**Battery-powered rail transfer cart, 20 t**

**Who needs it and why**
- Steel and machine works move heavy parts between halls whose cranes don't meet.
- A cart on a straight track carries the load across. A walking operator drives it.
- We build each cart to order, about 60 a year.

**Load and size**
- Payload 20 t, set down by crane.
- The whole 20 t may stand on a base of 400 x 400 mm, or 5 t on a foot of 100 x 100 mm, anywhere in the middle 1.1 m of the deck's width.
- Deck at least 5.4 x 1.8 m, its top no more than 750 mm above the rail.
- Overall no more than 6.8 m long and 2.2 m wide.
- Empty mass up to 6.5 t. The hall crane must be able to lift the empty cart.

**Travel**
- 0 to 20 m/min both ways, on slopes up to 0.5 %.
- Emergency stop from full speed, loaded, within 0.3 m.
- 4 h of running on one charge, from a 48 V charger beside the track.

**Track**
- Gauge 1,435 mm, rail 24 kg/m, no more than 75 kN on any wheel.
- Nothing but the wheels lower than 40 mm above the rail head.
- End stops: two faces on 1,524 mm centres, 490 mm above the rail.

**Surroundings and safety**
- Indoors. Scale, sparks and water fall on the deck.
- Radio control, with a wired control as backup.
- A warning before every start, and an emergency stop on the cart.
- Battery ventilation to EN 62485-3, also with the deck fully covered.

**Service**
- Battery, drive and controls are reached with the cart on its track.
- A worn wheel is changed on site.
- With no power, the loaded cart can still be moved away.

# The design

## What 20 t does to track and deck

I allow 5.9 t for the cart, so 25.9 t or 254 kN rolls on four wheels: 63.5 kN each with the load centred. The brief also lets the 20 t stand on a small base at the deck's end. With the base's centre 2,800 mm from mid-length and 350 mm off the centreline, one wheel carries 174 kN. The frame, shafts and bearings must bear that, even though the rail must not.

The deck is 6,000 x 2,000 mm, 680 mm above the rail.

| Question | Chosen | Set aside | Why it loses |
|---|---|---|---|
| Wheelbase | 4,600 mm | 3,600 mm | 20 t near the deck's end tips it: 196 kN x 1.0 m against 58 kN x 1.8 m. At 4,600 it is 98 against 133 kN m |
| Wheel support | short shaft between two housings | through axle, one bearing outside each wheel | 174 kN x 110 mm gives 227 MPa of rotating bending in a 95 mm shaft |
| Driven wheels | both on one axle | one | with the load 0.5 m toward the other end, one wheel grips 53 x 0.15 = 7.9 kN, and a start takes 8.2 |
| Bearing seats | pads fitted after welding | boring the whole frame | needs a machine that spans the 4.6 m wheelbase |
| Battery gas | ducts to the side | slots in the deck | a load covers them, and scale falls on the cells |

## Two girders and a ribbed deck

Two box girders stand over the rails, 568 mm deep between the wheels and 373 mm over them. The step between the two depths gives each bearing housing a second, upright seat. In the worst case one girder takes 166 kN m from the load and 12 from the cart. At the middle gas duct, where both webs are cut, its section modulus is 2,660 cm³, so it sees 67 MPa.

Between the girders, 12 mm deck plate lies on ribs 179 mm apart. If two ribs carry the whole 20 t, the 10 x 150 ribs of the short bays reach 155 MPa and the 15 x 150 ribs of the 900 mm end bay 172. Under a 5 t foot I estimate 195 MPa in the deck, still to be tested. Deck, ribs and hatches are therefore of S355: 355 / 195 = 1.8, where S235 would leave 1.2, too little for loads set down by crane.

Battery and drive lie under two flush hatches. Each has five ribs 15 x 120, which see about 160 MPa at mid-length under the full load. Beside their gas openings I estimate 175, still to be tested. Water would seep through the 3 mm gap round each hatch, so a foam rubber seal lies in a groove in the ledge, inside the holes for screws and eye bolts.

For the crane, four M36 eyes screw in over the girders, 1,490 x 4,000 mm apart, through deck, top flange and a 30 mm boss. If only two of them pull, each takes 29 kN, against 45 allowed, and the 16 mm flange alone would see 113 MPa between its webs. Rubber stoppers keep the threads clean.

## Sixteen true seats in a welded frame

Welding moves a 6 m frame by more than bearings forgive. Each wheel therefore sits between two angle housings, and each housing has two grooves that fit over pads. The finished frame is surveyed, each pad is milled to between 16 and 24 mm, and a jig holds the eight pads of an axle true while they are welded. The bolt holes are drilled through the pads afterwards. Shims of 0 to 4 mm give the last trim.

Each bearing takes 87 kN at worst, against 270 kN static. Under the wheel the shaft sees 87 kN x 110 mm, or 127 MPa in the 95 mm seat with its keyway, even if the hub gave no help. At the 90 mm shoulder beside it, 87 kN x 55 mm gives 67 MPa. Standing still, both are well under the 275 at which C45 this thick yields. Rolling at 75 kN a wheel, the seat sees 55, against some 95 in fatigue: 280 x 0.85 for size / 2.5 for the keyed press fit. The inner bearing of each wheel is located and the outer one floats.

## Twenty metres a minute

With 1.5 % for rolling and flange friction, the level track takes 3.8 kN. The slope adds 1.3 and a three-second start 3.1, so 8.2 kN in all.

| | Needed | Given |
|---|---|---|
| Steady force | 5.1 kN | 985 N m / 0.175 m = 5.6 kN |
| Starting force | 8.2 kN | 14.3 kN at 140 A |
| Reducer, rated / peak | 985 / 2,507 N m | 1,800 / 3,200 N m |
| Each coupling, even if one wheel takes all | 2,507 N m | 2,800 N m |

A 2.2 kW, 1,500 rpm motor drives through a 76.4:1 reducer, which gives 21.6 m/min on 350 mm wheels. At 81:1 it would be 20.3 on a fresh charge, and likely just under 20 near the end of it. One output end is coupled to the nearer wheel, the other through a floating shaft to the far one.

Each coupling sits on two keys, opposite each other. A single key would bear 211 MPa at peak torque with both wheels gripping, and 422 if one wheel took it all, past the 305 at which normalised C45 up to 100 mm thick yields; the brake acts through it too. Two keys, counted as one and a half because they never share evenly, bear 281 at worst. Between its keyways the shaft keeps a 43 mm core, which alone would see 161 MPa in torsion at that peak, against 176 at yield, and 46 in a plain start. But the driven shafts are 110 mm thick at their collars and the coupling flanges 180 mm across, and C45 over 100 mm thick yields at 275, or 159 in torsion. Before release, these shafts and couplings must change to quenched and tempered 42CrMo4.

The 32 N m brake on the motor shaft gives 14.0 kN at the rails. Downhill that stops the cart in 0.13 m, plus 0.07 m for a delay of 0.2 s.

## A battery that breathes sideways

Loaded level running draws about 37 A, and the controls 2 A. Four hours take 156 Ah, or 74 % of the 210 Ah cells.

Five ducts 120 x 80 lead from the top of the battery bay through one girder to the cart's side. They have 403 cm² where the standard asks 28 x 0.055 x 24 x 10.5 = 388. Air enters through the bay's open underside.

## Controls, cables and a dead cart

The control box hangs in one end as a drawer. It comes out 500 mm with everything connected, because each cable leaves its plug in a slack loop. Battery cables of 25 mm² run through a conduit, and no plug at the back of the box fits a socket for another kind of load.

A key chooses radio or pendant. Sounders at both ends warn for 2 s before every start, and the controller waits for them. This slows inching, but a cart that skipped the wait soon after its last move would start unannounced. The red knob breaks the 48 V supply itself.

With no power, a locking handle behind the end plate releases the brake, and the cart is pushed at its buffers.

## Materials and processes at 60 carts a year

| Pieces | Material | Process | What it asks of the shape |
|---|---|---|---|
| Deck, hatches, ledges, short ribs | S355 | laser, welded | flat outlines and copes cut in one go; the ledges' seal grooves are milled |
| End webs, end flanges, gussets | S235 | laser, welded | flat outlines and windows cut in one go |
| Long ribs, hatch bars | S355 | sawn | constant section |
| Long flanges and webs, skirts, conduits, lifting bosses | S235 | sawn | constant section |
| Hatch seals | foam rubber | cut from sheet | constant thickness |
| Cross members, hanger tray | S235 | laser, folded | bend radii |
| Wheels | 42CrMo4 | sand cast, turned, hardened | 8° draft in the dished sides |
| Shafts | C45; the driven ones 42CrMo4 before release | turned, ground | steps, circlip grooves |
| Housings | ductile iron | sand cast, machined | draft, 3 mm of stock on machined faces |
| Bearing covers | cast iron | sand cast, turned | round working faces |
| Control box | DC01 | laser, folded | 2 mm sheet |
| Reducer, motor, brake, couplings, bearings, cells, switchgear | – | bought | catalogue interfaces |

## Build and service

1. Weld girders, deck and cross members upside down, then gussets, skirts and end plates.
2. Survey, fit the pads, drill, tap the seats of the lifting eyes and paint.
3. Build each wheel unit aside and bolt it into its notch.
4. Fit the drive, couplings, control box and buffers.
5. Lower the battery in, plug it in last, lay in the seals and close the hatches.

To change a wheel, undo four M20 bolts, part the coupling on a driven one, jack the frame about 110 mm and roll the unit out.

## Check against the brief

The model that follows doesn't yet have the driven shafts and couplings of 42CrMo4 called for above, nor the load sensors and safety scanners called for below; all must be in it before release.

| Target | Verdict |
|---|---|
| 20 t on 400 x 400; 5 t on 100 x 100 | about 175 and 195 MPa estimated, against 355 for the S355 of deck, hatches and ribs; to be load-tested |
| Deck 5.4 x 1.8 m, height 750 mm | met: 6.0 x 2.0 m, 680 mm |
| 6.8 x 2.2 m overall | met: 6.18 m over buffers, 2.0 m |
| 6.5 t empty | 5.9 t estimated; to be weighed |
| Lifted by crane | to be tested, with a spreader frame made to the spacing of the four eyes, so that the slings hang straight. From holes below the deck they would lean out nearly 40° to pass the skirt, whose edge can cut them |
| 20 m/min, 0.5 % slope | met on a fresh charge: 21.6 m/min, 5.6 kN against 5.1; to be timed up the slope on a low battery |
| Stop in 0.3 m | 0.20 m, without the rotor's inertia; to be tested |
| 4 h, 48 V charger | not shown yet: 39 A takes 74 % of capacity, and the usual limit of 80 % allows 42 A, but friction is assumed and starts are left out. The draw is to be measured over a loaded shift; above 42 A the cells must be larger |
| 75 kN a wheel | met at 63.5 kN with the load centred; **missed** off centre, up to 174 kN as soon as the load is set down. Question to the buyer: can full loads always be set down centred, or the rail there be made stronger? |
| Gauge 1,435 mm, rail 24 kg/m | met: 1,420 mm over the flanges leaves 15 mm of play, on treads 90 mm wide |
| 40 mm above the rail | met: 50 mm |
| End stops | met: on 1,524 mm centres, 490 mm above the rail, two 2 kJ buffers for 1.7 kJ |
| Scale, sparks, water | scale and sparks met, as the 3 mm gaps end on the ledges; the hatch seals are to be tested with water |
| Radio, wired backup, emergency stop | met: handset, pendant, and the red knob on the control box |
| Warning before every start | met: 2 s, also when inching |
| EN 62485-3 | met, with only 4 % to spare, so the charger's final current must not exceed 10.5 A |
| Access, wheel change, dead cart | met: hatchways of 700 x 740 mm and a 500 mm drawer; four bolts and 110 mm of jacking; a push of about 5.1 kN up the slope, plus the drag of the drive, which takes a truck |

**Weak spots.** A full load must be centred across the track and within 0.5 m of mid-length before the cart moves. This spares the rail on the way, and it keeps enough weight on the driven axle for the brake to grip. Load sensors at the four wheels must bar travel until no wheel bears over 75 kN and that axle can stop the cart; where they fit is to be worked out, and as each housing has two seats, how true they read is to be tested with known loads. Watching for people on the track is **missed**: a safety scanner at each end must trip the emergency stop, from further off than the measured stopping distance. Only the one that looks ahead may count, or the cart could never leave an end stop. Where the scanners see past buffers and control box, and how they join the two stop channels, is to be worked out.

design.py (build123d, millimetres) builds the pieces and their assembly, and ends with product, the parts list, where each made piece names the folder of its shop programs. Its other words: bodies: what moves as one, the first standing still; joins: how the copies of a body hold; joints: a tree, each at 0 in the pose drawn; after: joints that move first; stops: copies that meet at the end of a range; couples: gears, screws, belts and cables; rolls: how it runs on the floor; cables: drawn only; order: each copy with the way it comes from, and how far; show: about six seconds of the product at work; along: threaded on before the wire is fixed; carries: the load of its use; yearly: how many are made in a year; spec: the ratings, loads, sizes and flows of such a product; drives: what moves each axis; tools: tool points with their payload; unit: two parts of one bought reducer or screw. Part 1 of 5:

FILE: design.py
"""Battery rail transfer cart. x runs across the track, y along it; the control box is at the -y end."""
import math

from build123d import *


# ---- Track and main sizes. The floor is at the tips of the wheel flanges.
GAUGE, SIDE_PLAY = 1435, 15  # standard gauge, 24 kg/m rail
TREAD_D, FLANGE_H, FLANGE_T, WHEEL_W = 350, 20, 20, 110
WHEELBASE = 4600
DECK_L, DECK_W, DECK_H, DECK_T = 6000, 2000, 680, 12
RAIL_Z = FLANGE_H
AXLE_Y, AXLE_Z = WHEELBASE / 2, RAIL_Z + TREAD_D / 2
GIRDER_X = (GAUGE - SIDE_PLAY) / 2 - FLANGE_T + WHEEL_W / 2
DECK_Z = RAIL_Z + DECK_H
UNDER_Z = DECK_Z - DECK_T
DECK_LIP = 10  # the deck stands proud of skirts and end plates
SIDES = (-1, 1)
CORNERS = [(sx, sy) for sy in SIDES for sx in SIDES]
SEATS = [(sx, sy, out) for sx, sy in CORNERS for out in (1, -1)]  # the outer, then the inner side of each wheel

# ---- Box girders
GIRDER_W, WEB_T, TOP_T = 260, 10, 16
SOLE_W, SOLE_T = 310, 15  # bottom flanges
DEEP_Z, STEP_Z, STEP_Y = RAIL_Z + 100, RAIL_Z + 295, 2185  # underside between the wheels and over them; the step's face
END_T = 15
END_Y = DECK_L / 2 - DECK_LIP - END_T
WEB_TOP_Z = UNDER_Z - TOP_T
WEB_X = GIRDER_X + GIRDER_W / 2
SPLICE_Y = 2070  # butt weld of the webs, behind the lifting gusset
DIAPHRAGM_T, DIAPHRAGM_SNIPE = 10, 20
DIAPHRAGM_YS = (-2060, -1110, -450, 450, 1110, 2060)
WINDOW_W, WINDOW_H = 80, 50  # reaches the nut of the housing bolt
WHEEL_SLOT_W, WHEEL_SLOT_L = 126, 290
SEAT_W, SEAT_T, SEAT_Z = 90, 20, RAIL_Z + 50
SEAT_OFFSET = (SOLE_W - SEAT_W) / 2  # from the wheel's middle to each housing's
SHELF_W, RIB_Z, KNEE_INSET = 85, RAIL_Z + 180, 10
# The pads go on last. The finished frame is surveyed, and each pad is milled to the thickness that its seat needs. A setting jig with dummy housings holds the eight pads
# of an axle to gauge, level and square while they are welded; then the frame is drilled through their holes.
PAD_L, PAD_W, PAD_TONGUE_H, PAD_END, PAD_LEAD = 220, 40, 8, 22, 1.5  # the tongue that enters the housing's groove
PAD_BAR_W, PAD_BAR_T, PAD_T, PAD_RANGE = 50, 25, 20, 4  # milled to 16 to 24; the thinnest foot still stands higher than the 6 mm fillet welds
PAD_FOOT = PAD_T - PAD_TONGUE_H
SHIM_T = 2  # chosen from 0 to 4, for the last trim of the four wheels

# ---- Skirts, gussets, end plates
SKIRT_H, SKIRT_W, SKIRT_T = 150, 75, 8
SKIRT_X, SKIRT_Z = DECK_W / 2 - DECK_LIP, UNDER_Z - SKIRT_H
GUSSET_T, GUSSET_YS, GUSSET_TOE = 10, (AXLE_Y, 2670), 15
LIFT_T = 15  # the gussets beside the lifting eyes
LIFT_Y, LIFT_THREAD = 2000, 36  # the eyes screw in over the girders; deck, top flange and boss are tapped together after welding
LIFT_BOSS_D, LIFT_BOSS_T, LIFT_STOPPER_L = 80, 30, 20
SOLE_Y = SPLICE_Y + 5  # end of the deep bottom flange and outer face of the lifting gusset
END_FOOT_Z, END_FOOT_XS = RAIL_Z + 270, (585, 900)
END_RECESS_Z, END_RECESS_X = RAIL_Z + 337, 505
BUFFER_D, BUFFER_L, BUFFER_X, BUFFER_Z = 125, 100, 762, RAIL_Z + 490
BUFFER_STUD, BUFFER_STUD_L = 12, 35

# ---- Under the deck
CROSS_H, CROSS_W, CROSS_T, CROSS_R = 300, 90, 10, 12
CROSS_L = 2 * GIRDER_X - GIRDER_W
BAY = 900  # clear length of the battery bay and of the two end bays
STIFFENER_L, STIFFENER_H, STIFFENER_T, STIFFENER_ROWS = 645, 150, 10, 6  # between the girders the deck bears 20 t on a base of 400 x 400, or 5 t on a foot of 100 x 100, anywhere
LONG_STIFFENER_T, END_STIFFENER_H = 15, 100  # in the long bays; behind the end plates
CROSS_PITCH = STIFFENER_L + CROSS_T
BAY_Y = BAY / 2 + 2 * CROSS_PITCH + CROSS_T + BAY / 2  # middle of an end bay
CROSS_BACKS = [(BAY / 2, 1), (BAY / 2 + CROSS_PITCH, 1), (BAY_Y - BAY / 2, -1), (BAY_Y + BAY / 2, 1)]  # back of the web, way of the flanges
DECK_SEAMS = (500, 1720)  # butt welds, ground flush
HATCH_OPENING, HATCH_GAP, HATCH_SCREW, HATCH_SCREW_AT = 800, 3, 12, 372
HATCH_EYES = [(s * HATCH_SCREW_AT, 0) for s in SIDES]  # tapped for two eye bolts, which jack the hatch off its ledge and lift it
LEDGE_OUT, LEDGE_IN_W, LEDGE_IN_L = 880, 700, 740
HATCH_SEAL_X, HATCH_SEAL_Y, HATCH_SEAL_R = 357, 380, 8  # middle of the seal, inside the holes for screws and eye bolts
HATCH_SEAL_W, HATCH_SEAL_T, HATCH_GROOVE_W, HATCH_GROOVE_DEEP = 7, 4.5, 8, 3  # the hatch rests on steel, with the foam squeezed by a third
STIFFENER_XS = [(LEDGE_OUT + LONG_STIFFENER_T) * (k / (STIFFENER_ROWS - 1) - 0.5) for k in range(STIFFENER_ROWS)]  # the outer rows run along the ledges, and carry them
HATCH_RIB_L, HATCH_RIB_H, HATCH_RIB_T, HATCH_RIB_END = LEDGE_IN_L - 25, 120, 15, 60  # either hatch bears the whole 20 t on a base of 400 x 400
HATCH_RIB_XS = [150 * k for k in range(-2, 3)]
HATCH_BAR_L, HATCH_BAR_H, HATCH_BAR_T = 650, 50, 15  # across the ribs' ends, with 8 mm fillet welds all round: it spreads their load along the ledge
BRACKET_H, BRACKET_T = 240, 10  # one under each end of each rib carries the ledge into the cross member
# Five ducts lead the charging gas from the top of the battery bay through the far girder and its skirt into the open; air comes in by the bay's open underside.
# They have 403 cm2, where EN 62485-3 asks 388 for 24 cells that gas at 10.5 A.
VENT_W, VENT_H, VENT_T, VENT_PLAY, VENT_PITCH = 120, 80, 4, 0.5, 180
VENT_YS = [VENT_PITCH * k for k in range(-2, 3)]
VENT_Z, VENT_X = WEB_TOP_Z - 2 * VENT_PLAY - VENT_H / 2, LEDGE_OUT / 2 - 10  # they rest on the sills of their openings
VENT_L = DECK_W / 2 - 2 - VENT_X
VENT_PLATE_T, VENT_SPLICE_Y = 10, 600  # a plate takes each end of the ducts; the webs are spliced to either side of them
SCALLOP_L, SCALLOP_H, SCALLOP_R, SCALLOPS = 80, 30, 20, 4  # the gas crosses the hatch's ribs through these
HATCH_YS = (-BAY_Y, 0)
HATCH_SCREWS = [(sx * HATCH_SCREW_AT, sy * HATCH_SCREW_AT) for sx, sy in CORNERS]
CONDUIT_Z, CONDUIT_FROM_Y = 570, -2150
POWER_CONDUIT_D, POWER_CONDUIT_X, POWER_CONDUIT_TO_Y = 48, -405, -430
SIGNAL_CONDUIT_D, SIGNAL_CONDUIT_X, SIGNAL_CONDUIT_TO_Y = 22, -560, 2700
CONDUIT_WALL, CONDUIT_PLAY = 2.5, 1.5
CABLE_BAR_W, CABLE_BAR_T = 40, 8
LOOP_BAR_Y, LOOP_BAR_Z = -2615, 450  # on edge above the box: the slack for its drawer hangs from it
CABLE_BAR_Y, CABLE_BAR_Z = -2360, 530  # carries the cables over the driven axle
POWER_D, CHARGE_D, SIGNAL_D, LEAD_D, WIRE_D = 11, 7, 6, 4, 3  # 25 mm2, 10 mm2, four cores of 0.75 mm2 or up to twelve thinner ones, two of 0.5 mm2, one of 1.5 mm2
POWER_PITCH = 13  # the two cables of a pair lie side by side
PAIR_D, BUNDLE_D = POWER_PITCH + POWER_D, 14
P_CLIP_W, P_CLIP_WALL, P_CLIP_LEGS, P_CLIP_REACH = 12, 2.3, 2, 10.5
FLANGE_CLIP_YS, FLANGE_CLIP_T, FLANGE_CLIP_DEEP = (-2660, -2760), 1, 16
TAB_W, TAB_T, TAB_HOLE_AT, TAB_THREAD = 50, 5, 30, 12  # behind the end plate, for the aerial and the brake's release handle
AERIAL_X, AERIAL_Z, AERIAL_L = 562, 315, 100  # it hangs in the open, below the end plate
RELEASE_X, RELEASE_Z, STAY_X, STAY_H, STAY_T = POWER_CONDUIT_X, 470, -400, 50, 10
PENDANT_Y, PENDANT_Z, HANDSET_Y, HANDSET_Z = -2745, 490, -2590, 345  # both are stowed on the far girder, under the skirt
POCKET_W, POCKET_L, POCKET_H, POCKET_T, POCKET_Y, POCKET_Z = 110, 230, 90, 3, -2805, 340  # under the pendant: its coiled cord lies in it
CORD_GLAND_AT, CORD_GLAND_D, CORD_GLAND_H, CORD_GLAND_THREAD = (70, -85), 16, 28, 11  # in the pocket's floor: the cord is anchored well outside the rail
PENDANT_CONDUIT_L = 270  # the pendant's cable crosses the rail in it, close under the girder

# ---- Wheels, shafts and angle housings
RIM_BORE, HUB_D, DISC_T, DISC_DRAFT, DISC_FILLET = 290, 156, 32, 8, 10
DISC_HOLES, DISC_HOLE_D, DISC_HOLE_PCD = 4, 25, 222
FLANGE_SLOPE, FLANGE_ROUND, TREAD_CHAMFER = 4, 5, 3
WHEEL_BORE, WHEEL_PRESS = 95, 0.08  # H7/s6
COLLAR_D, COLLAR_W, LAND_D, DRIVE_LAND_D = 110, 8, 90, 70
ROLLER_BEARING = (80, 140, 33)  # 22216 E: bore, outside, width
TAIL_FIT, SEAT_FIT, HUB_FIT = 0.01, 0.02, 0.04  # k6 under the brake's hub, m5 under the roller bearings, r6 under the gear couplings
HOUSING_BORE = ROLLER_BEARING[1] + 0.04  # G7, so that the outer bearing of each wheel can float
CLIP_GROOVE_D, CLIP_GROOVE_W, STUB_END = 76.5, 2.65, 135
WHEEL_CLIP, BRAKE_CLIP = (CLIP_GROOVE_D, 2.5, 8.6, 7.4, 9.3, 3), (19, 1.2, 4, 2.6, 3.6, 2)  # DIN 471: groove, thickness, lug, width, gap, hole
HOUSING_W, HOUSING_R, HOUSING_TOE, HOUSING_HEEL = 62, 100, 175, 125
HOUSING_FOOT, HOUSING_FILLET, HOUSING_STOCK = 32, 10, 3
GROOVE_W, GROOVE_DEEP = PAD_W + 0.5, 7
HOUSING_TOP = STEP_Z - AXLE_Z - PAD_T - SHIM_T + GROOVE_DEEP
HOUSING_BACK = AXLE_Y - STEP_Y - PAD_T - SHIM_T + GROOVE_DEEP
HOUSING_BOLT, TOP_BOLT_AT, BACK_BOLT_AT, BOLT_SPOT_D, BOLT_SPOT_AT = 20, 148, 102, 40, 75
HOUSING_HOLE = 24  # coarse series
PAD_HOLE = HOUSING_BOLT + 2 * (SHIM_T + 1)  # in pad, shim and frame: room for the shims' range, and 1 to spare all round
NIPPLE_D, NIPPLE_SPOT_D, NIPPLE_SPOT_AT, NIPPLE_DEEP = 10, 16, 98, 8
COVER_D, COVER_T, COVER_PCD, COVER_SCREWS, COVER_SCREW, COVER_TAP_DEEP = 190, 12, 166, 6, 8, 16
COVER_RECESS_D, COVER_FLOOR, COVER_LIP, COVER_PLAY = 126, 15, 2.5, 0.1
LOCATING_RING_T, LOCATING_PLAY = 3, 0.6
COVER_SPIGOT = (HOUSING_W - ROLLER_BEARING[2] - LOCATING_PLAY) / 2 - LOCATING_RING_T
WHEEL_SEAL, DRIVE_SEAL = (LAND_D, 110, 12), (DRIVE_LAND_D, 90, 10)  # DIN 3760: shaft, outside, width
DRAFT = 1.5

# ---- Keys to DIN 6885: width, height, length, depth in the shaft, depth in the hub
WHEEL_KEY, COUPLING_KEY = (25, 14, 90, 9, 5.4), (16, 10, 70, 6, 4.3)
MOTOR_KEY, BRAKE_KEY = (8, 7, 50, 4, 3.3), (6, 6, 20, 3.5, 2.8)
KEY_FIT = 0.02  # the shafts' keyways are P9

# ---- Gear couplings and the floating shaft
COUPLING_X, COUPLING_D = 485, 180  # joint face next to each driven wheel; they run open, at 20 rpm, far in under the deck
COUPLING_BORE, COUPLING_HUB_L, COUPLING_GAP, COUPLING_FLANGE = 55, 84, 2.5, 18
COUPLING_PCD, COUPLING_BOLTS, COUPLING_BOLT = 154, 6, 12
MID_COUPLING_X, DRIVE_SHAFT_D = 100, 62
DRIVE_SHAFT_L = COUPLING_X + MID_COUPLING_X - 2 * COUPLING_GAP

# ---- The reducer is bought whole and filled with oil. Its z starts at the floor of the case, its x at the output shaft
REDUCER_X = 230
STAGES = [(3, 17, 65), (2, 17, 83), (1.5, 21, 86)]  # module, pinion, wheel; from the output to the motor
CENTRES = [m * (pinion + wheel) / 2 for m, pinion, wheel in STAGES]
SLOW_AT, FAST_AT, INPUT_AT = CENTRES[0], sum(CENTRES[:2]), sum(CENTRES)
RATIO = math.prod(wheel / pinion for _, pinion, wheel in STAGES)
RIM_Z, CASE_FLOOR, CASE_WALL, CASE_COVER_T, CASE_R, CASE_END_R = 125, 14, 16, 15, 125, 78
BOSS_H, LOW_BOSS_H, JOURNAL_L, JOURNAL_PLAY = 40, 34, 20, 0.1
SHAFTS = [(0, 60, 130), (SLOW_AT, 40, 104), (FAST_AT, 30, 76), (INPUT_AT, 30, 76)]  # place, journal, boss
EAR_T, EAR_FROM, EAR_TO, EAR_TOP, EAR_BOLT_Y = 22, -95, 365, 190, 162
EAR_BOLT, EAR_BOLT_XS, EAR_DOWEL, EAR_DOWEL_XS = 16, (-60, 70, 200, 330), 12, (5, 265)
EAR_HOLE = 18.5  # coarse series
PLUG_D, PLUG_Z, OIL_Y, DRAIN_AT = 16, 50, -15, (0, -98)  # the oil stands up to the lowest rollers of every bearing
BELL_L, BELL_FOOT_D, BELL_WALL, BELL_FLANGE, SLEEVE_D = 70, 124, 10, 20, 45
DRIVE_PLATE_T, DRIVE_PLATE_Z = 20, AXLE_Z + CASE_R + 10

# ---- Motor and brake
MOTOR_FLANGE_D, MOTOR_SPIGOT_D, MOTOR_PCD, MOTOR_FLANGE_T, MOTOR_BOLT, MOTOR_HOLE = 250, 180, 215, 14, 12, 14.5  # IEC flange FF215
MOTOR_SHAFT_D, MOTOR_SHAFT_L, SLEEVE_PLAY = 28, 60, 0.03  # IEC frame 100: j6, in the F7 bore of the reducer's hollow input shaft
MOTOR_D, MOTOR_L, MOTOR_TAIL_D = 176, 330, 20
FIN_H, FIN_T, FIN_FROM, FIN_PITCH = 14, 3, 34, 15
MOTOR_STUD_Z, MOTOR_STUD_Y, MOTOR_STUD_X, MOTOR_STUD_PITCH, TERMINAL_BOX_L, MOTOR_GLAND_L = -200, 114, -47, 40, 84, 12
MOTOR_WATTS, MOTOR_RPM, MOTOR_AMPS, PEAK_AMPS, EFFICIENCY = 2200, 1500, 55, 140, 0.92
BRAKE_D, BRAKE_L, BRAKE_PCD, BRAKE_DISC, BRAKE_PLATE, BRAKE_GAP, BRAKE_HUB_D, BRAKE_HUB_L = 148, 54.9, 132, 10, 8, 0.3, 42, 25
YOKE_Z, YOKE_TOP, LEVER_D, LEVER_R, LEVER_TRAVEL = 28, 98, 10, 245, 18  # the hand release; its travel is that in the cowl's slot
FAN_AT, FAN_L, FAN_D, FAN_PLAY, FAN_PIN, FAN_PIN_L = 86, 22, 185, 0.1, 4, 30  # further inside the cowl than a finger reaches
COWL_R, COWL_L, COWL_LAP, COWL_T = MOTOR_D / 2 + FIN_H + 2, FAN_AT + FAN_L + 14, 24, 1.2  # it stands off the yoke on three lugs, and blows along the fins

# ---- Control box and its hanger
BOX_W, BOX_H, BOX_Z, BOX_FACE_Y = 416, 200, RAIL_Z + 125, -2980
BOX_L, BOX_T, BOX_RIM_T, BOX_RIM_W, LID_GAP, LID_GASKET_T = 460, 2, 5, 20, 2, 3
LID_SPACER = (5.3, 10, LID_GAP)  # the lid's screws stop on these, with the foam squeezed by a third
LID_SCREW, UNIT_SCREW, SLIDE_SCREW = 5, 5, 4
BOX_WALL_H = BOX_H - BOX_T - LID_GAP - BOX_RIM_T
BOX_Y = BOX_FACE_Y + BOX_L / 2
LID_X, LID_Y = (BOX_W - BOX_RIM_W) / 2, (BOX_L - BOX_RIM_W) / 2 - BOX_T
LID_SCREWS = [(LID_X * i / 3, LID_Y * k / 3) for k in (-3, -1, 1, 3) for i in (-3, -1, 1, 3) if 3 in (abs(i), abs(k))]  # all round, 145 apart at most
SLIDE_L, SLIDE_H, SLIDE_DEEP, SLIDE_T, SLIDE_BALL, SLIDE_Z = 500, 45, 12.7, 1.2, 3.5, 35  # the box is a drawer: pulled out, its lid is free and all stays wired
SLIDE_MIDDLE_H, SLIDE_INNER_H, SLIDE_TRACK_Z, DRAWER_GAP = 37.4, 29.8, 7.6, 3
SLIDE_SHIM_T = 3  # chosen from 0 to 6 at each post, to bring the slides parallel and to the box's width; the posts are tapped after welding
SLIDE_Y, SLIDE_BOX_HOLES = BOX_FACE_Y + BOX_T, (35, 230, 420)  # its front end, and holes back from there
PANEL_Z, PANEL_HOLE, GAUGE_D, GAUGE_DEEP = 100, 22.3, 52, 45
PANEL_GAP, PANEL_GASKET_T = 1.2, 1.5  # all that passes a wall of the box sits on a gasket, squeezed by a fifth
GAUGE_X, LAMP_X, RESET_X, KEY_X, STOP_X = -140, -40, -5, 45, 135
SOCKET_Y, SOCKET_Z, SOCKET_D, SOCKET_DEEP, SOCKET_SCREW_Y = -90, 130, 30, 40, 24
PORT_Z = 152  # sockets in the back; none takes the plug of another kind of load
BATTERY_PORT_X, MOTOR_PORT_X, COAX_PORT_X = -128, -35, 105
SIGNAL_PORTS = {"motor": 20, "far alarm": 50, "near alarm": 150, "pendant": 180}
BATTERY_PORT_D, MOTOR_PORT_D, POWER_PORT_IN, POWER_PORT_OUT = 40, 32, 26, 70  # threads; reach of the terminals inside and of the plug outside
COAX_PORT_D, COAX_PORT_IN, COAX_PORT_OUT = 12, 12, 36  # TNC, IEC 61169-17
SIGNAL_PORT_D, SIGNAL_PORT_IN, SIGNAL_PORT_OUT = 16, 19, 50.5  # M12 connectors, IEC 61076-2-101
HANGER_W, HANGER_T, HANGER_L, HANGER_SIDE, HANGER_SLANT = 430, 5, 480, 100, 45  # the floor, and the sides that lean out from it
APRON_W, APRON_H, APRON_FOOT_W = 408, 50, 330
POST_W, POST_D, POST_T, POST_L = 60, 30, 4, 340
POST_X, POST_YS = BOX_W / 2 + SLIDE_DEEP + SLIDE_SHIM_T + POST_W / 2, [y + POST_D / 2 for y in (-END_Y, -BAY_Y - BAY / 2)]
ALARM_X, ALARM_Y, ALARM_Z, ALARM_D, ALARM_H = 470, 2905, RAIL_Z + 240, 94, 125
ALARM_PCD, ALARM_FLANGE_D, ALARM_FLANGE_T, ALARM_SHELF_T, ALARM_SCREW = 114, 130, 5, 10, 6

# ---- Gear plate in the box, and what stands on it
PLATE_W, PLATE_L, PLATE_T, PLATE_Y, PLATE_Z = 370, 360, 5, 25, 12
PLATE_SCREWS = [(sx * 172, sy * 170) for sx, sy in CORNERS]
CONTROLLER_AT, CONTROLLER_HOLES = (-35, 75), [(sx * 86, sy * 64) for sx, sy in CORNERS]
CONTROLLER_STUD_XS, CONTROLLER_STUD_Y, CONTROLLER_H = (-60, -20, 20, 60), 25, 53
CONTACTOR_AT, CONTACTOR_HOLES, CONTACTOR_H, CONTACTOR_STUD_X = (122, 100), [(s * 38, 0) for s in SIDES], 75, 15
FUSE_AT, FUSE_HOLES, FUSE_STUD_Y, FUSE_H = (-160, 65), [(0, s * 54) for s in SIDES], 31, 20
CONVERTER_AT, CONVERTER_HOLES = (125, 15), [(s * 48, 0) for s in SIDES]
RECEIVER_AT, RECEIVER_HOLES = (-108, -55), [(s * 58, 0) for s in SIDES]
SAFETY_AT, SAFETY_HOLES, SAFETY_H = (-90, -150), [(s * 58, 0) for s in SIDES], 114
STUD_D, STUD_H = 14, 12
BOARD_AT, BOARD_W, BOARD_L, BOARD_T, BOARD_LIFT = (74, -82), 210, 100, 1.6, 7
BOARD_HOLES, BOARD_HOLE_D = [(k * (BOARD_W / 2 - 5), sy * (BOARD_L / 2 - 5)) for sy in SIDES for k in (-1, 0, 1)], 3.2
PLUG_ROW, POLE_PITCH, HEADER_H, PLUG_H = 34, 3.81, 9.2, 19
BOARD_PLUGS = {"supply": (88, PLUG_ROW, 2), "key": (3, -PLUG_ROW, 8), "disconnect": (32, -PLUG_ROW, 4), "charger": (-46, -PLUG_ROW, 2), "reset": (-22, -PLUG_ROW, 2),
               "lamp": (-34, -PLUG_ROW, 2), "contactor": (64, PLUG_ROW, 4), "motor": (2, PLUG_ROW, 4), "far alarm": (24, PLUG_ROW, 2), "near alarm": (41, PLUG_ROW, 2),
               "receiver": (-80, PLUG_ROW, 10), "controller": (-34, PLUG_ROW, 10), "safety relay": (-77, -PLUG_ROW, 12), "pendant": (76, -PLUG_ROW, 12)}  # x, y, poles
PLUG_NAMES = {2: "Two-pole plug", 4: "Four-pole plug", 8: "Eight-pole plug", 10: "Ten-pole plug", 12: "Twelve-pole plug"}

# ---- Battery
CELL_W, CELL_L, CELL_H, CELL_POST_X, CELL_POST_D, CELL_POST_H = 158, 93, 326, 50, 22, 26  # 5 PzB 210
CELL_COLUMNS, CELL_ROWS, CELL_PLAY = 4, 6, 0.5
TRAY_T, TRAY_R, TRAY_FLANGE, TRAY_TOP_Z = 4, 4, 54, 500
TRAY_L = CELL_COLUMNS * (CELL_W + CELL_PLAY)
TRAY_W = CELL_ROWS * (CELL_L + CELL_PLAY) + 2 * (TRAY_T + TRAY_R)
TRAY_Z = TRAY_TOP_Z - CELL_H - TRAY_T
TRAY_BOLT, TRAY_BOLT_X, TRAY_BOLT_Y = 10, 280, 325
BEARER, BEARER_T, BEARER_Y = 75, 10, 300
MAIN_FUSE_Y = 318  # on the tray's flange, in the middle of the string of cells, so that every lead from the battery is fused
GUIDE_FOOT, GUIDE_H, GUIDE_LEAD, GUIDE_T, GUIDE_PLAY, GUIDE_X = 30, 55, 32, 10, 1, 220  # sloped stops bring the tray over its bolt holes from anywhere in the opening
LUG_W, LUG_T, LUG_Y = 60, 5, -330  # holds the socket for the battery's plug, in line with the conduit
CLAMP_W, CLAMP_T, CLAMP_L, CLAMP_X = 30, 10, 680, CELL_W + CELL_PLAY

# ---- Fasteners. Nuts have nylon inserts; screws in tapped holes go in with thread-locking compound, but for lid and hatches.
CLEARANCE = {3: 3.4, 4: 4.5, 5: 5.5, 6: 6.6, 8: 9, 10: 11, 12: 13.5, 16: 17.5, 20: 22}
PITCH = {3: 0.5, 4: 0.7, 5: 0.8, 6: 1, 8: 1.25, 10: 1.5, 12: 1.75, 16: 2, 20: 2.5}
HEXAGON = {10: (16, 6.4, 8.4), 12: (18, 7.5, 10.8), 16: (24, 10, 14.8), 20: (30, 12.5, 18)}  # across flats, head, nut
SOCKET = {3: (5.5, 2.5), 6: (10, 5)}  # head, key
WASHER = {5: (5.3, 10, 1), 10: (10.5, 20, 2), 16: (17, 30, 3), 20: (21, 37, 3)}
CLINCH = {4: (5.4, 7.9, 2)}  # shank, body, height
STANDOFF = {3: 4.2, 5: 7.1}
COUNTERSINK = 2.24  # ISO 10642 head, of the thread
UP = (Align.CENTER, Align.CENTER, Align.MIN)
DOWN = (Align.CENTER, Align.CENTER, Align.MAX)


# ======== Sketches and features that several pieces share
def tan(degrees):
    return math.tan(math.radians(degrees))


def on_circle(pcd, count, start=0, centre=(0, 0)):
    angles = [math.radians(start + 360 * k / count) for k in range(count)]
    return [(centre[0] + pcd / 2 * math.cos(a), centre[1] + pcd / 2 * math.sin(a)) for a in angles]


def shifted(points, by):
    return [(x + by[0], y + by[1]) for x, y in points]


def at_height(points, z):
    return [(x, y, z) for x, y in points]


def outline(points, plane=Plane.XY):
    """A closed outline; a third number rounds that corner."""
    with BuildSketch(plane) as sketch:
        with BuildLine():
            Polyline(*[p[:2] for p in points], close=True)
        make_face()
        for x, y, radius in [p for p in points if len(p) == 3]:
            fillet(sketch.vertices().sort_by_distance((x, y, 0))[0], radius)
    return sketch.sketch


def half_section(points):
    """Radius and height, to be revolved about z."""
    return outline(points, Plane.XZ)


def channel_points(width, height, wall):
    w = width / 2
    return [(-w, 0), (w, 0), (w, height), (w - wall, height), (w - wall, wall), (wall - w, wall), (wall - w, height), (-w, height)]


def folded_u_points(width, height, t, r):
    w = width / 2
    return [(-w, 0, r + t), (w, 0, r + t), (w, height), (w - t, height), (w - t, t, r), (t - w, t, r), (t - w, height), (-w, height)]


def turned(points):
    with BuildPart() as part:
        revolve(half_section(points), Axis.Z)
    return part.part


def middle(span):
    return sum(span) / 2


def sleeve_points(bore, outside, z0, z1, edge):
    a, b = bore / 2, outside / 2
    return [(a + edge, z0), (b - edge, z0), (b, z0 + edge), (b, z1 - edge), (b - edge, z1), (a + edge, z1), (a, z1 - edge), (a, z0 + edge)]


def shaft_points(start, steps, edge=1):
    """A stepped shaft: each step is a diameter and the height at which it ends. Outer corners have a lead-in."""
    points, z = [(0, start)], start
    for k, (d, end) in enumerate(steps):
        before, after = steps[k - 1][0] if k else 0, steps[k + 1][0] if k + 1 < len(steps) else 0
        lead, tail = min(edge, (d - before) / 4), min(edge, (d - after) / 4)
        points += [(d / 2 - lead, z), (d / 2, z + lead)] if lead > 0.1 else [(d / 2, z)]
        points += [(d / 2, end - tail), (d / 2 - tail, end)] if tail > 0.1 else [(d / 2, end)]
        z = end
    return points + [(0, z)]


def key_seat(key, d, z):
    """The closed keyway of a shaft, on its +x side, centred at z."""
    width, _, length, deep, _ = key
    with BuildSketch(Plane.YZ.offset(d / 2 - deep)) as seat:
        with Locations((0, z)):
            SlotOverall(length, width - KEY_FIT, rotation=90)
    return extrude(seat.sketch, amount=deep + 1, mode=Mode.PRIVATE)


def key_turns(key):
    """The couplings have a second key opposite the first."""
    return (0, 180) if key == COUPLING_KEY else (0,)


def hub_keyway(key, bore, z0, z1):
    return Solid.make_box(bore / 2 + key[4], key[0], z1 - z0, Plane(origin=(0, -key[0] / 2, z0)))


def tapped(d, deep):
    """A blind tapped hole down from z = 0: the thread, then the tap drill three pitches further, to its point."""
    r, end = (d - PITCH[d]) / 2, deep + 3 * PITCH[d]
    with BuildPart(mode=Mode.PRIVATE) as hole:
        revolve(half_section([(0, 0), (d / 2, 0), (d / 2, -deep), (r, -deep), (r, -end), (0, -end - r * tan(20))]), Axis.Z)
    return hole.part


# ======== Deck
def deck_plate(length, opening_at=None, eyes_at=None):
    with BuildPart() as plate:
        with BuildSketch():
            Rectangle(DECK_W, length)
            if opening_at is not None:
                with Locations((0, opening_at)):
                    RectangleRounded(HATCH_OPENING, HATCH_OPENING, 20, mode=Mode.SUBTRACT)
        extrude(amount=DECK_T)
        if eyes_at is not None:
            with Locations(*[(s * GIRDER_X, eyes_at, DECK_T) for s in SIDES]):
                Hole(LIFT_THREAD / 2)
    return plate.part


DECK_END_Y = (DECK_L / 2 + DECK_SEAMS[1]) / 2


def make_deck_end_plate():
    return deck_plate(DECK_L / 2 - DECK_SEAMS[1], eyes_at=LIFT_Y - DECK_END_Y)


def make_deck_drive_plate():
    return deck_plate(DECK_L / 2 - DECK_SEAMS[1], DECK_END_Y - BAY_Y, DECK_END_Y - LIFT_Y)


def make_deck_plate():
    return deck_plate(DECK_SEAMS[1] - DECK_SEAMS[0])


def make_deck_battery_plate():
    return deck_plate(2 * DECK_SEAMS[0], 0)


def make_hatch():
    with BuildPart() as hatch:  # flush with the deck, and closed against water, scale and sparks
        with BuildSketch():
            RectangleRounded(HATCH_OPENING - 2 * HATCH_GAP, HATCH_OPENING - 2 * HATCH_GAP, 20 - HATCH_GAP)
        extrude(amount=DECK_T)
        with Locations(*at_height(HATCH_SCREWS, DECK_T)):
            CounterSinkHole(CLEARANCE[HATCH_SCREW] / 2, COUNTERSINK * HATCH_SCREW / 2, counter_sink_angle=90)
        with Locations(*at_height(HATCH_EYES, DECK_T)):
            Hole(HATCH_SCREW / 2)
    return hatch.part


def make_hatch_rib():
    end = HATCH_RIB_L / 2
    notch = [(end, -HATCH_BAR_H), (end - HATCH_BAR_T, -HATCH_BAR_H), (end - HATCH_BAR_T, 0)]
    right = [(end - HATCH_RIB_H + HATCH_RIB_END, -HATCH_RIB_H), (end, -HATCH_RIB_END), *notch]
    with BuildPart() as rib:  # its slanted ends lead the hatch into the ledge, and the bars lie in its notches
        extrude(outline(right + [(-x, y) for x, y in reversed(right)]), amount=HATCH_RIB_T, dir=(0, 0, 1))
        with BuildSketch(), GridLocations(VENT_PITCH, 0, SCALLOPS, 1):
            RectangleRounded(SCALLOP_L, 2 * SCALLOP_H, SCALLOP_R)
        extrude(amount=HATCH_RIB_T, mode=Mode.SUBTRACT)
    return rib.part


def make_hatch_bar():
    return flat_bar(HATCH_BAR_H, HATCH_BAR_T, HATCH_BAR_L)


def make_ledge_bracket():
    """From the cross member's web into the bay, and from the ledge down."""
    snipe, reach = (BAY - LEDGE_OUT) / 2, (BAY - LEDGE_IN_L) / 2
    with BuildPart() as bracket:
        extrude(outline([(snipe, 0), (0, -snipe), (0, -BRACKET_H), (15, -BRACKET_H), (reach, -25), (reach, 0)]), amount=BRACKET_T, dir=(0, 0, 1))
    return bracket.part


def seal_ring(width, z):
    with BuildSketch(Plane.XY.offset(z)) as ring:
        RectangleRounded(2 * HATCH_SEAL_X + width, 2 * HATCH_SEAL_Y + width, HATCH_SEAL_R + width / 2)
        RectangleRounded(2 * HATCH_SEAL_X - width, 2 * HATCH_SEAL_Y - width, HATCH_SEAL_R - width / 2, mode=Mode.SUBTRACT)
    return ring.sketch


def make_hatch_seal():
    with BuildPart() as seal:
        extrude(seal_ring(HATCH_SEAL_W, 0), amount=HATCH_SEAL_T)
    return seal.part


def make_hatch_ledge():
    with BuildPart() as ledge:
        with BuildSketch():
            RectangleRounded(LEDGE_OUT, LEDGE_OUT, 20)
            RectangleRounded(LEDGE_IN_W, LEDGE_IN_L, 10, mode=Mode.SUBTRACT)
        extrude(amount=DECK_T)
        extrude(seal_ring(HATCH_GROOVE_W, DECK_T), amount=-HATCH_GROOVE_DEEP, mode=Mode.SUBTRACT)
        with Locations(*at_height(HATCH_SCREWS, DECK_T)):
            Hole(HATCH_SCREW / 2)
    return ledge.part


# ======== Girders
def flat_bar(width, thickness, length):
    with BuildPart() as bar:
        with BuildSketch():
            Rectangle(width, thickness)
        extrude(amount=length)
    return bar.part


WEB_H = WEB_TOP_Z - DEEP_Z - SOLE_T
END_WEB_H = WEB_TOP_Z - STEP_Z - SOLE_T
SEAT_BACK_Y = STEP_Y - SEAT_T
TOP_BOLT_Y = AXLE_Y + TOP_BOLT_AT


def make_top_flange():
    with BuildPart() as flange:
        add(flat_bar(GIRDER_W, TOP_T, 2 * END_Y))
        with Locations(*[Location((0, 0, END_Y + s * LIFT_Y), (90, 0, 0)) for s in SIDES]):
            Cylinder(LIFT_THREAD / 2, 2 * TOP_T, mode=Mode.SUBTRACT)
    return flange.part


def make_lifting_boss():
    """Under the top flange, so that the eye pulls it against the plate."""
    return tube(LIFT_BOSS_D, (LIFT_BOSS_D - LIFT_THREAD) / 2, LIFT_BOSS_T)


def make_eye_stopper():
    return turned(shaft_points(0, [(LIFT_THREAD, LIFT_STOPPER_L)]))


def make_web():
    return flat_bar(WEB_T, WEB_H, 2 * SPLICE_Y)


SHORT_WEB_L = SPLICE_Y - VENT_SPLICE_Y


def make_short_web():
    return flat_bar(WEB_T, WEB_H, SHORT_WEB_L)


VENT_CUT_W, VENT_CUT_H, VENT_CUT_R = VENT_W + 2 * VENT_PLAY, VENT_H + 2 * VENT_PLAY, 1.5 * VENT_T + VENT_PLAY


def make_vent_web():
    """The middle of the far girder's webs, from the top down. The ducts lie in its notches, close under the top flange, and are welded all round."""
    with BuildPart() as web:
        with BuildSketch():
            Rectangle(2 * VENT_SPLICE_Y, WEB_H, align=(Align.CENTER, Align.MAX))
            with Locations(*[(y, 0) for y in VENT_YS]):
                RectangleRounded(VENT_CUT_W, 2 * VENT_CUT_H, VENT_CUT_R, mode=Mode.SUBTRACT)
        extrude(amount=WEB_T)
    return web.part


def make_vent_plate():
    """From the deck down. One carries the ledge on the ducts' inner ends; the other stands in line with the far skirt."""
    with BuildPart() as plate:
        with BuildSketch():
            Rectangle(BAY, SKIRT_H, align=(Align.CENTER, Align.MAX))
            with Locations(*[(y, VENT_Z + VENT_PLAY - UNDER_Z) for y in VENT_YS]):
                RectangleRounded(VENT_CUT_W, VENT_CUT_H, VENT_CUT_R, mode=Mode.SUBTRACT)
        extrude(amount=VENT_PLATE_T)
    return plate.part


def make_vent_tube():
    with BuildPart() as duct:
        with BuildSketch():
            RectangleRounded(VENT_H, VENT_W, 1.5 * VENT_T)
            RectangleRounded(VENT_H - 2 * VENT_T, VENT_W - 2 * VENT_T, 0.5 * VENT_T, mode=Mode.SUBTRACT)
        extrude(amount=VENT_L)
    return duct.part


def make_bottom_flange():
    return flat_bar(SOLE_W, SOLE_T, 2 * SOLE_Y)


def make_end_web():
    """From the splice outward, and from the top down."""
    step, end = SEAT_BACK_Y - SPLICE_Y, END_Y - SPLICE_Y
    left, right, sill = TOP_BOLT_Y - SPLICE_Y - WINDOW_W / 2, TOP_BOLT_Y - SPLICE_Y + WINDOW_W / 2, -END_WEB_H
    window = [(left, sill), (left, sill + WINDOW_H, 5), (right, sill + WINDOW_H, 5), (right, sill)]
    with BuildPart() as web:
        extrude(outline([(0, 0), (0, -WEB_H), (step, -WEB_H), (step, sill), *window, (end, sill), (end, 0)]), amount=WEB_T, dir=(0, 0, 1))
    return web.part


def diaphragm(height):
    with BuildPart() as plate:  # the corners are sniped to clear the fillet welds and vent the box
        with BuildSketch() as sketch:
            Rectangle(GIRDER_W - 2 * WEB_T, height, align=(Align.CENTER, Align.MAX))
            chamfer(sketch.vertices(), DIAPHRAGM_SNIPE)
        extrude(amount=DIAPHRAGM_T)
    return plate.part


def make_diaphragm():
    return diaphragm(WEB_H)


def make_end_diaphragm():
    return diaphragm(END_WEB_H)


FLANGE_HOLES = [(s * SEAT_OFFSET, TOP_BOLT_Y - SEAT_BACK_Y) for s in SIDES]


def make_end_flange():
    """Bottom flange over the wheel, which stands up through its slot."""
    w, slot = SOLE_W / 2, WHEEL_SLOT_W / 2
    length, deep = END_Y - SEAT_BACK_Y, WHEEL_SLOT_L + SEAT_T
    with BuildPart() as flange:
        extrude(outline([(-w, 0), (-slot, 0), (-slot, deep, 15), (slot, deep, 15), (slot, 0), (w, 0), (w, length), (-w, length)]), amount=SOLE_T, dir=(0, 0, 1))
        with Locations(*at_height(FLANGE_HOLES, SOLE_T)):
            Hole(PAD_HOLE / 2)
    return flange.part


SEAT_HOLE = (0, AXLE_Z - BACK_BOLT_AT - SEAT_Z)


def make_seat_plate():
    with BuildPart() as plate:
        with BuildSketch():
            Rectangle(SEAT_W, STEP_Z - SEAT_Z, align=(Align.CENTER, Align.MIN))
            with Locations(SEAT_HOLE):
                Circle(PAD_HOLE / 2, mode=Mode.SUBTRACT)
        extrude(amount=SEAT_T)
    return plate.part


RIB_L, RIB_W = SEAT_BACK_Y - SOLE_Y, (SOLE_W - GIRDER_W) / 2


def make_seat_shelf():
    with BuildPart() as shelf:
        with BuildSketch():
            Rectangle(SHELF_W, RIB_L)
        extrude(amount=SOLE_T)
    return shelf.part


def make_seat_rib():
    with BuildPart() as rib:
        with BuildSketch():
            Rectangle(RIB_W, RIB_L)
        extrude(amount=GUSSET_T)
    return rib.part


def make_seat_knee():
    drop = DEEP_Z - SEAT_Z
    with BuildPart() as knee:
        extrude(outline([(0, 0), (0, -5), (RIB_L - 10, -drop), (RIB_L, -drop), (RIB_L, 0)]), amount=GUSSET_T, dir=(0, 0, 1))
    return knee.part


PAD_TAPER = 6
PAD_TONGUE = [(s * x, z) for s in (1, -1) for x, z in [(PAD_W / 2 - PAD_LEAD, 0), (PAD_W / 2, PAD_TAPER), (PAD_W / 2, PAD_L - PAD_TAPER), (PAD_W / 2 - PAD_LEAD, PAD_L)][::s]]


def make_housing_pad():
    """y = 0 bears on the shim. The tongue has a lead-in at its ends and along its edges."""
    with BuildPart() as pad:
        extrude(outline(PAD_TONGUE, Plane.XZ), amount=PAD_TONGUE_H, dir=(0, 1, 0))
        for s in SIDES:
            extrude(outline([(s * (PAD_W / 2 - PAD_LEAD), 0), (s * PAD_W / 2, 0), (s * PAD_W / 2, PAD_LEAD)]), amount=PAD_L, dir=(0, 0, 1), mode=Mode.SUBTRACT)
        with Locations((0, PAD_T, 0)):
            Box(PAD_BAR_W, PAD_FOOT, PAD_L, align=(Align.CENTER, Align.MAX, Align.MIN))
        with Locations(Plane.XZ.location * Pos(0, PAD_END)):
            Hole(PAD_HOLE / 2)
    return pad.part


def make_housing_shim():
    with BuildPart() as shim:
        with BuildSketch():
            Rectangle(PAD_W - 1, PAD_L, align=(Align.CENTER, Align.MIN))
            with Locations((0, PAD_END)):
                Circle(PAD_HOLE / 2, mode=Mode.SUBTRACT)
        extrude(amount=SHIM_T)
    return shim.part


# ======== Skirts, gussets, end plates, cross members
def skirt_channel(length):
    with BuildPart() as skirt:
        extrude(outline(channel_points(SKIRT_H, SKIRT_W, SKIRT_T)), amount=length)
    return skirt.part


def make_skirt():
    return skirt_channel(2 * END_Y)


SHORT_SKIRT_L = END_Y - BAY / 2


def make_short_skirt():
    return skirt_channel(SHORT_SKIRT_L)  # on the far side, from the vents to either end


def gusset_points(foot_z):
    """From the web outward, and from the deck down: it passes behind the skirt and carries its lower flange."""
    reach, toe, foot = SKIRT_X - WEB_X, SKIRT_X - SKIRT_W - WEB_X, foot_z + SOLE_T - UNDER_Z
    return [(0, 0), (0, foot), (GUSSET_TOE, foot), (reach, -SKIRT_H - 5), (reach, -SKIRT_H), (toe, -SKIRT_H), (toe, 0)]


def make_gusset():
    with BuildPart() as gusset:
        extrude(outline(gusset_points(STEP_Z)), amount=GUSSET_T, dir=(0, 0, 1))
    return gusset.part


def make_lifting_gusset():
    with BuildPart() as gusset:
        extrude(outline(gusset_points(DEEP_Z)), amount=LIFT_T, dir=(0, 0, 1))
    return gusset.part


BUFFER_HOLES = [(s * BUFFER_X, BUFFER_Z - UNDER_Z) for s in SIDES]


def make_end_plate():
    foot, recess = END_FOOT_Z - UNDER_Z, END_RECESS_Z - UNDER_Z
    right = [(END_RECESS_X, recess, 10), (END_FOOT_XS[0], foot), (END_FOOT_XS[1], foot), (SKIRT_X, -SKIRT_H), (SKIRT_X, 0)]
    with BuildPart() as plate:
        extrude(outline(right + [(-x, *rest) for x, *rest in reversed(right)]), amount=END_T, dir=(0, 0, 1))
        with Locations(*at_height(BUFFER_HOLES, END_T)):
            Hole(BUFFER_STUD / 2)
    return plate.part


CONDUIT_HOLES = [(s * x, CONDUIT_Z + CONDUIT_PLAY / 2 - UNDER_Z + CROSS_H / 2, d + CONDUIT_PLAY) for s in SIDES
                 for x, d in ((POWER_CONDUIT_X, POWER_CONDUIT_D), (SIGNAL_CONDUIT_X, SIGNAL_CONDUIT_D))]


def make_cross_member():
    with BuildPart() as member:
        extrude(outline(folded_u_points(CROSS_H, CROSS_W, CROSS_T, CROSS_R), Plane.YZ), amount=CROSS_L / 2, both=True)
        for x, y, d in CONDUIT_HOLES:
            with Locations((x, y, CROSS_T)):
                Hole(d / 2)
    return member.part


def coped_end(end, height):
    """From the lower edge up: it reaches under a cross member's flange to the web."""
    cope, drop = end - CROSS_W, CROSS_T + CROSS_R + 2
    return [(end, -height), (end, -drop), (cope, -drop, 5), (cope, 0)]


def make_stiffener():
    right = coped_end(STIFFENER_L / 2, STIFFENER_H)
    with BuildPart() as rib:
        extrude(outline(right + [(-x, *rest) for x, *rest in reversed(right)]), amount=STIFFENER_T, dir=(0, 0, 1))
    return rib.part


def make_end_stiffener():
    """From the end plate to the last cross member."""
    length = END_Y - CROSS_BACKS[-1][0] - CROSS_T
    with BuildPart() as rib:
        extrude(outline([(0, 0), (0, -END_STIFFENER_H), *coped_end(length, END_STIFFENER_H)]), amount=STIFFENER_T, dir=(0, 0, 1))
    return rib.part


def make_long_stiffener():
    return flat_bar(LONG_STIFFENER_T, STIFFENER_H, BAY)


def tube(d, wall, length):
    with BuildPart() as pipe:
        with BuildSketch():
            Circle(d / 2)
            Circle(d / 2 - wall, mode=Mode.SUBTRACT)
        extrude(amount=length)
    return pipe.part


def make_power_conduit():
    return tube(POWER_CONDUIT_D, CONDUIT_WALL, POWER_CONDUIT_TO_Y - CONDUIT_FROM_Y)


def make_signal_conduit():
    return tube(SIGNAL_CONDUIT_D, CONDUIT_WALL, SIGNAL_CONDUIT_TO_Y - CONDUIT_FROM_Y)


def make_pendant_conduit():
    return tube(SIGNAL_CONDUIT_D, CONDUIT_WALL, PENDANT_CONDUIT_L)


CORD_GLAND_HOLE = CORD_GLAND_D + 0.3


def make_cord_pocket():
    """A floor with three walls folded up; it drains at their corners. Its open side, x = 0, is welded to the web."""
    t, bend = POCKET_T, 2 * POCKET_T
    front = [(POCKET_W - bend - t, 0), (POCKET_W, 0, bend), (POCKET_W, POCKET_H), (POCKET_W - t, POCKET_H), (POCKET_W - t, t, t), (POCKET_W - bend - t, t)]
    with BuildPart() as pocket:
        extrude(outline(folded_u_points(POCKET_L, POCKET_H, t, t), Plane.YZ), amount=POCKET_W - bend, dir=(1, 0, 0))
        extrude(outline(front, Plane.XZ), amount=POCKET_L / 2 - bend, both=True)
        with Locations((*CORD_GLAND_AT, t)):
            Hole(CORD_GLAND_HOLE / 2)
    return pocket.part


EAR_BOLTS = [(x, EAR_BOLT_Y) for x in EAR_BOLT_XS]
EAR_DOWELS = [(x, EAR_BOLT_Y) for x in EAR_DOWEL_XS]


def make_drive_plate():
    """It spans the drive bay and carries the reducer. Its origin is on the driven axle."""
    front, back = [AXLE_Y - BAY_Y + s * BAY / 2 for s in SIDES]
    top, knee, foot = UNDER_Z - 30 - AXLE_Z, UNDER_Z - CROSS_H + 20 - AXLE_Z, DRIVE_PLATE_Z - AXLE_Z
    with BuildPart() as plate:  # cut away in front for the spanner at the housing's nut
        extrude(outline([(front, top), (front, knee), (EAR_FROM, knee, 30), (EAR_FROM, foot), (EAR_TO + 20, foot), (back, knee), (back, top)]), amount=DRIVE_PLATE_T, dir=(0, 0, 1))
        with Locations(*at_height(EAR_BOLTS, DRIVE_PLATE_T)):
            Hole(EAR_HOLE / 2)
        with Locations(*at_height(EAR_DOWELS, DRIVE_PLATE_T)):
            Hole(EAR_DOWEL / 2)
    return plate.part


CABLE_BAR_XS = (-CROSS_L / 2, REDUCER_X + RIM_Z)
P_CLIPS = [(BATTERY_PORT_X, PAIR_D), (MOTOR_PORT_X, PAIR_D), *[(x, SIGNAL_D) for x in SIGNAL_PORTS.values()], (COAX_PORT_X, WIRE_D)]
P_CLIP_SCREWS = [(x + d / 2 + P_CLIP_REACH, 0) for x, d in P_CLIPS]


def make_cable_bar():
    with BuildPart() as bar:
        with BuildSketch(Plane.YZ.offset(CABLE_BAR_XS[0])):
            Rectangle(CABLE_BAR_W, CABLE_BAR_T, align=(Align.CENTER, Align.MAX))
        extrude(amount=CABLE_BAR_XS[1] - CABLE_BAR_XS[0])
        with Locations(*P_CLIP_SCREWS):
            Hole(UNIT_SCREW / 2)
    return bar.part


def make_end_tab():
    """Its edge y = 0 is welded to the end plate."""
    with BuildPart() as tab:
        with BuildSketch() as sketch:
            Rectangle(TAB_W, TAB_W, align=(Align.CENTER, Align.MIN))
            fillet(sketch.vertices().group_by(Axis.Y)[-1], 10)
            with Locations((0, TAB_HOLE_AT)):
                Circle((TAB_THREAD + 0.3) / 2, mode=Mode.SUBTRACT)
        extrude(amount=TAB_T)
    return tab.part


STAY_L = AXLE_Y - INPUT_AT - (BAY_Y - BAY / 2)


def make_release_stay():
    """From the cross member to the sheath of the release cable."""
    with BuildPart() as stay:
        with BuildSketch() as sketch:
            Rectangle(STAY_L + STAY_H / 2, STAY_H, align=(Align.MIN, Align.CENTER))
            fillet(sketch.vertices().group_by(Axis.X)[-1], 15)
            with Locations((STAY_L, 0)):
                Circle((TAB_THREAD + 0.5) / 2, mode=Mode.SUBTRACT)
        extrude(amount=STAY_T)
    return stay.part


# ======== Hanger of the control box, and the shelves of the alarms
HANGER_FRONT = -(END_Y + END_T) - BOX_Y
HANGER_BEND = 2 * HANGER_T
POST_Z = BOX_Z - DRAWER_GAP + (POST_X - HANGER_W / 2) * tan(HANGER_SLANT)
POST_HOLE = (-POST_W / 2, 0, BOX_Z + SLIDE_Z - POST_Z)


def make_hanger_tray():
    """A floor with two sides folded up and an apron folded down. Its origin is under the middle of the box."""
    floor_from, foot = HANGER_FRONT + HANGER_BEND, HANGER_T - APRON_H
    apron = [(-APRON_W / 2, -HANGER_T), (-APRON_FOOT_W / 2, foot), (APRON_FOOT_W / 2, foot), (APRON_W / 2, -HANGER_T)]
    cos, sin, w = math.cos(math.radians(HANGER_SLANT)), math.sin(math.radians(HANGER_SLANT)), HANGER_W / 2
    edge = w + HANGER_SIDE * cos, HANGER_T + HANGER_SIDE * sin
    right = [(w + HANGER_T * tan(HANGER_SLANT / 2), 0, HANGER_BEND), (edge[0] + HANGER_T * sin, edge[1] - HANGER_T * cos), edge, (w, HANGER_T, HANGER_T)]
    with BuildPart() as tray:
        extrude(outline(right + [(-x, *rest) for x, *rest in reversed(right)], Plane.XZ.offset(-floor_from)), amount=HANGER_L - HANGER_BEND, dir=(0, 1, 0))
        with BuildSketch(Plane.YZ), Locations((floor_from, -HANGER_T)):
            Circle(HANGER_BEND)
            Circle(HANGER_T, mode=Mode.SUBTRACT)
            Rectangle(HANGER_BEND, HANGER_BEND, align=(Align.MAX, Align.MIN), mode=Mode.INTERSECT)
        extrude(amount=APRON_W / 2, both=True)
        extrude(outline(apron, Plane.XZ.offset(-HANGER_FRONT)), amount=HANGER_T, dir=(0, 1, 0))
    return tray.part


def make_hanger_post():
    with BuildPart() as post:
        with BuildSketch(Plane.XY.offset(POST_L)):
            RectangleRounded(POST_W, POST_D, 1.5 * POST_T)
            RectangleRounded(POST_W - 2 * POST_T, POST_D - 2 * POST_T, 0.5 * POST_T, mode=Mode.SUBTRACT)
        extrude(amount=-POST_L - POST_W)
        split(bisect_by=Plane.XY.rotated((0, -HANGER_SLANT, 0)), keep=Keep.TOP)  # mitred to the tray's side
        with Locations(Location(POST_HOLE, (0, -90, 0))):
            Hole(SLIDE_SCREW / 2, POST_T)
    return post.part

def make_slide_shim():
    """As wide as the post's flat. Its slot hangs on the loosened screw, so that it is changed with the slide in place."""
    with BuildPart() as shim:
        with BuildSketch():
            Rectangle(POST_D - 3 * POST_T, SLIDE_H)
            with Locations((0, -SLIDE_H / 2)):
                SlotCenterToCenter(SLIDE_H, CLEARANCE[SLIDE_SCREW], rotation=90, mode=Mode.SUBTRACT)
        extrude(amount=SLIDE_SHIM_T)
    return shim.part


ALARM_SCREWS = on_circle(ALARM_PCD, 3, 90)


def make_alarm_shelf():
    with BuildPart() as shelf:
        with BuildSketch() as sketch:
            Rectangle(2 * (END_Y - ALARM_Y), 2 * (END_Y - ALARM_Y))
            chamfer(sketch.vertices().group_by(Axis.Y)[-1], 30)
        extrude(amount=ALARM_SHELF_T)
        with Locations(*at_height(ALARM_SCREWS, ALARM_SHELF_T)):
            Hole(ALARM_SCREW / 2)
    return shelf.part


# ======== Battery tray
TRAY_BOLTS = [(sx * TRAY_BOLT_X, sy * TRAY_BOLT_Y) for sx, sy in CORNERS]
CLAMP_BOLTS = [(sx * CLAMP_X, sy * TRAY_BOLT_Y) for sx, sy in CORNERS]
MAIN_FUSE_SCREWS = [(y, -MAIN_FUSE_Y) for _, y in FUSE_HOLES]
BEARER_TAPS = [(x, TRAY_BOLT_Y - BEARER_Y) for x in (-TRAY_BOLT_X, -CLAMP_X, CLAMP_X, TRAY_BOLT_X)]
BEARER_RELIEFS, RELIEF_D = [(x, MAIN_FUSE_Y - BEARER_Y) for x, _ in MAIN_FUSE_SCREWS], 12  # under the tips of the fuse's screws
TRAY_H = TRAY_TOP_Z - TRAY_Z
TRAY_DRAINS = [(sx * CLAMP_X, sy * 2 * CELL_L) for sx, sy in CORNERS]
TRAY_DRAIN_D = 20


def make_tray_bearer():
    with BuildPart() as bearer:
        extrude(outline([(0, 0), (BEARER, 0), (BEARER, BEARER_T), (BEARER_T, BEARER_T), (BEARER_T, BEARER), (0, BEARER)], Plane.YZ), amount=CROSS_L / 2, both=True)
        for points, d in ((BEARER_TAPS, TRAY_BOLT), (BEARER_RELIEFS, RELIEF_D)):
            with Locations(*at_height(points, BEARER_T)):
                Hole(d / 2)
    return bearer.part


def make_tray_guide():
    with BuildPart() as guide:
        extrude(outline([(0, 0), (GUIDE_FOOT, 0), (GUIDE_LEAD + 10, GUIDE_H), (GUIDE_LEAD, GUIDE_H), (0, 2 * TRAY_T)]), amount=GUIDE_T, dir=(0, 0, 1))
    return guide.part


BEARER_Z = TRAY_TOP_Z - TRAY_T


def make_socket_lug():
    with BuildPart() as lug:
        with BuildSketch() as sketch:
            Rectangle(LUG_W, CONDUIT_Z - BEARER_Z + LUG_W / 2, align=(Align.CENTER, Align.MIN))
            fillet(sketch.vertices().group_by(Axis.Y)[-1], 20)
            with Locations((0, CONDUIT_Z - BEARER_Z)):
                Circle((BATTERY_PORT_D + 0.5) / 2, mode=Mode.SUBTRACT)
        extrude(amount=LUG_T)
    return lug.part


def make_battery_tray():
    w, t, r = TRAY_W / 2, TRAY_T, TRAY_R
    right = [(w, 0, r + t), (w, TRAY_H - t, r), (w + TRAY_FLANGE, TRAY_H - t), (w + TRAY_FLANGE, TRAY_H), (w - t, TRAY_H, r + t), (w - t, t, r)]
    with BuildPart() as tray:
        extrude(outline(right + [(-y, *rest) for y, *rest in reversed(right)], Plane.YZ), amount=TRAY_L / 2, both=True)
        with Locations(*at_height(TRAY_BOLTS + CLAMP_BOLTS, TRAY_H)):
            Hole(CLEARANCE[TRAY_BOLT] / 2)
        with Locations(*at_height(TRAY_DRAINS, t)):
            Hole(TRAY_DRAIN_D / 2)
        with Locations(*at_height(MAIN_FUSE_SCREWS, TRAY_H)):
            Hole(UNIT_SCREW / 2)
    return tray.part


def make_tray_end():
    w, lug = TRAY_W / 2, 60
    with BuildPart() as end:
        with BuildSketch():
            add(outline([(-w, 0, TRAY_R + TRAY_T), (w, 0, TRAY_R + TRAY_T), (w, TRAY_H), (lug + 30, TRAY_H), (lug - 30, TRAY_H + lug, 20),
                         (30 - lug, TRAY_H + lug, 20), (-lug - 30, TRAY_H), (-w, TRAY_H)]))
            with Locations((0, TRAY_H + 22)):
                Circle(15, mode=Mode.SUBTRACT)  # lifting eye
            with Locations((0, TRAY_H / 2)), GridLocations(CELL_L, 0, CELL_ROWS - 1, 1):
                SlotOverall(160, 20, rotation=90, mode=Mode.SUBTRACT)  # vents
        extrude(amount=TRAY_T)
    return end.part
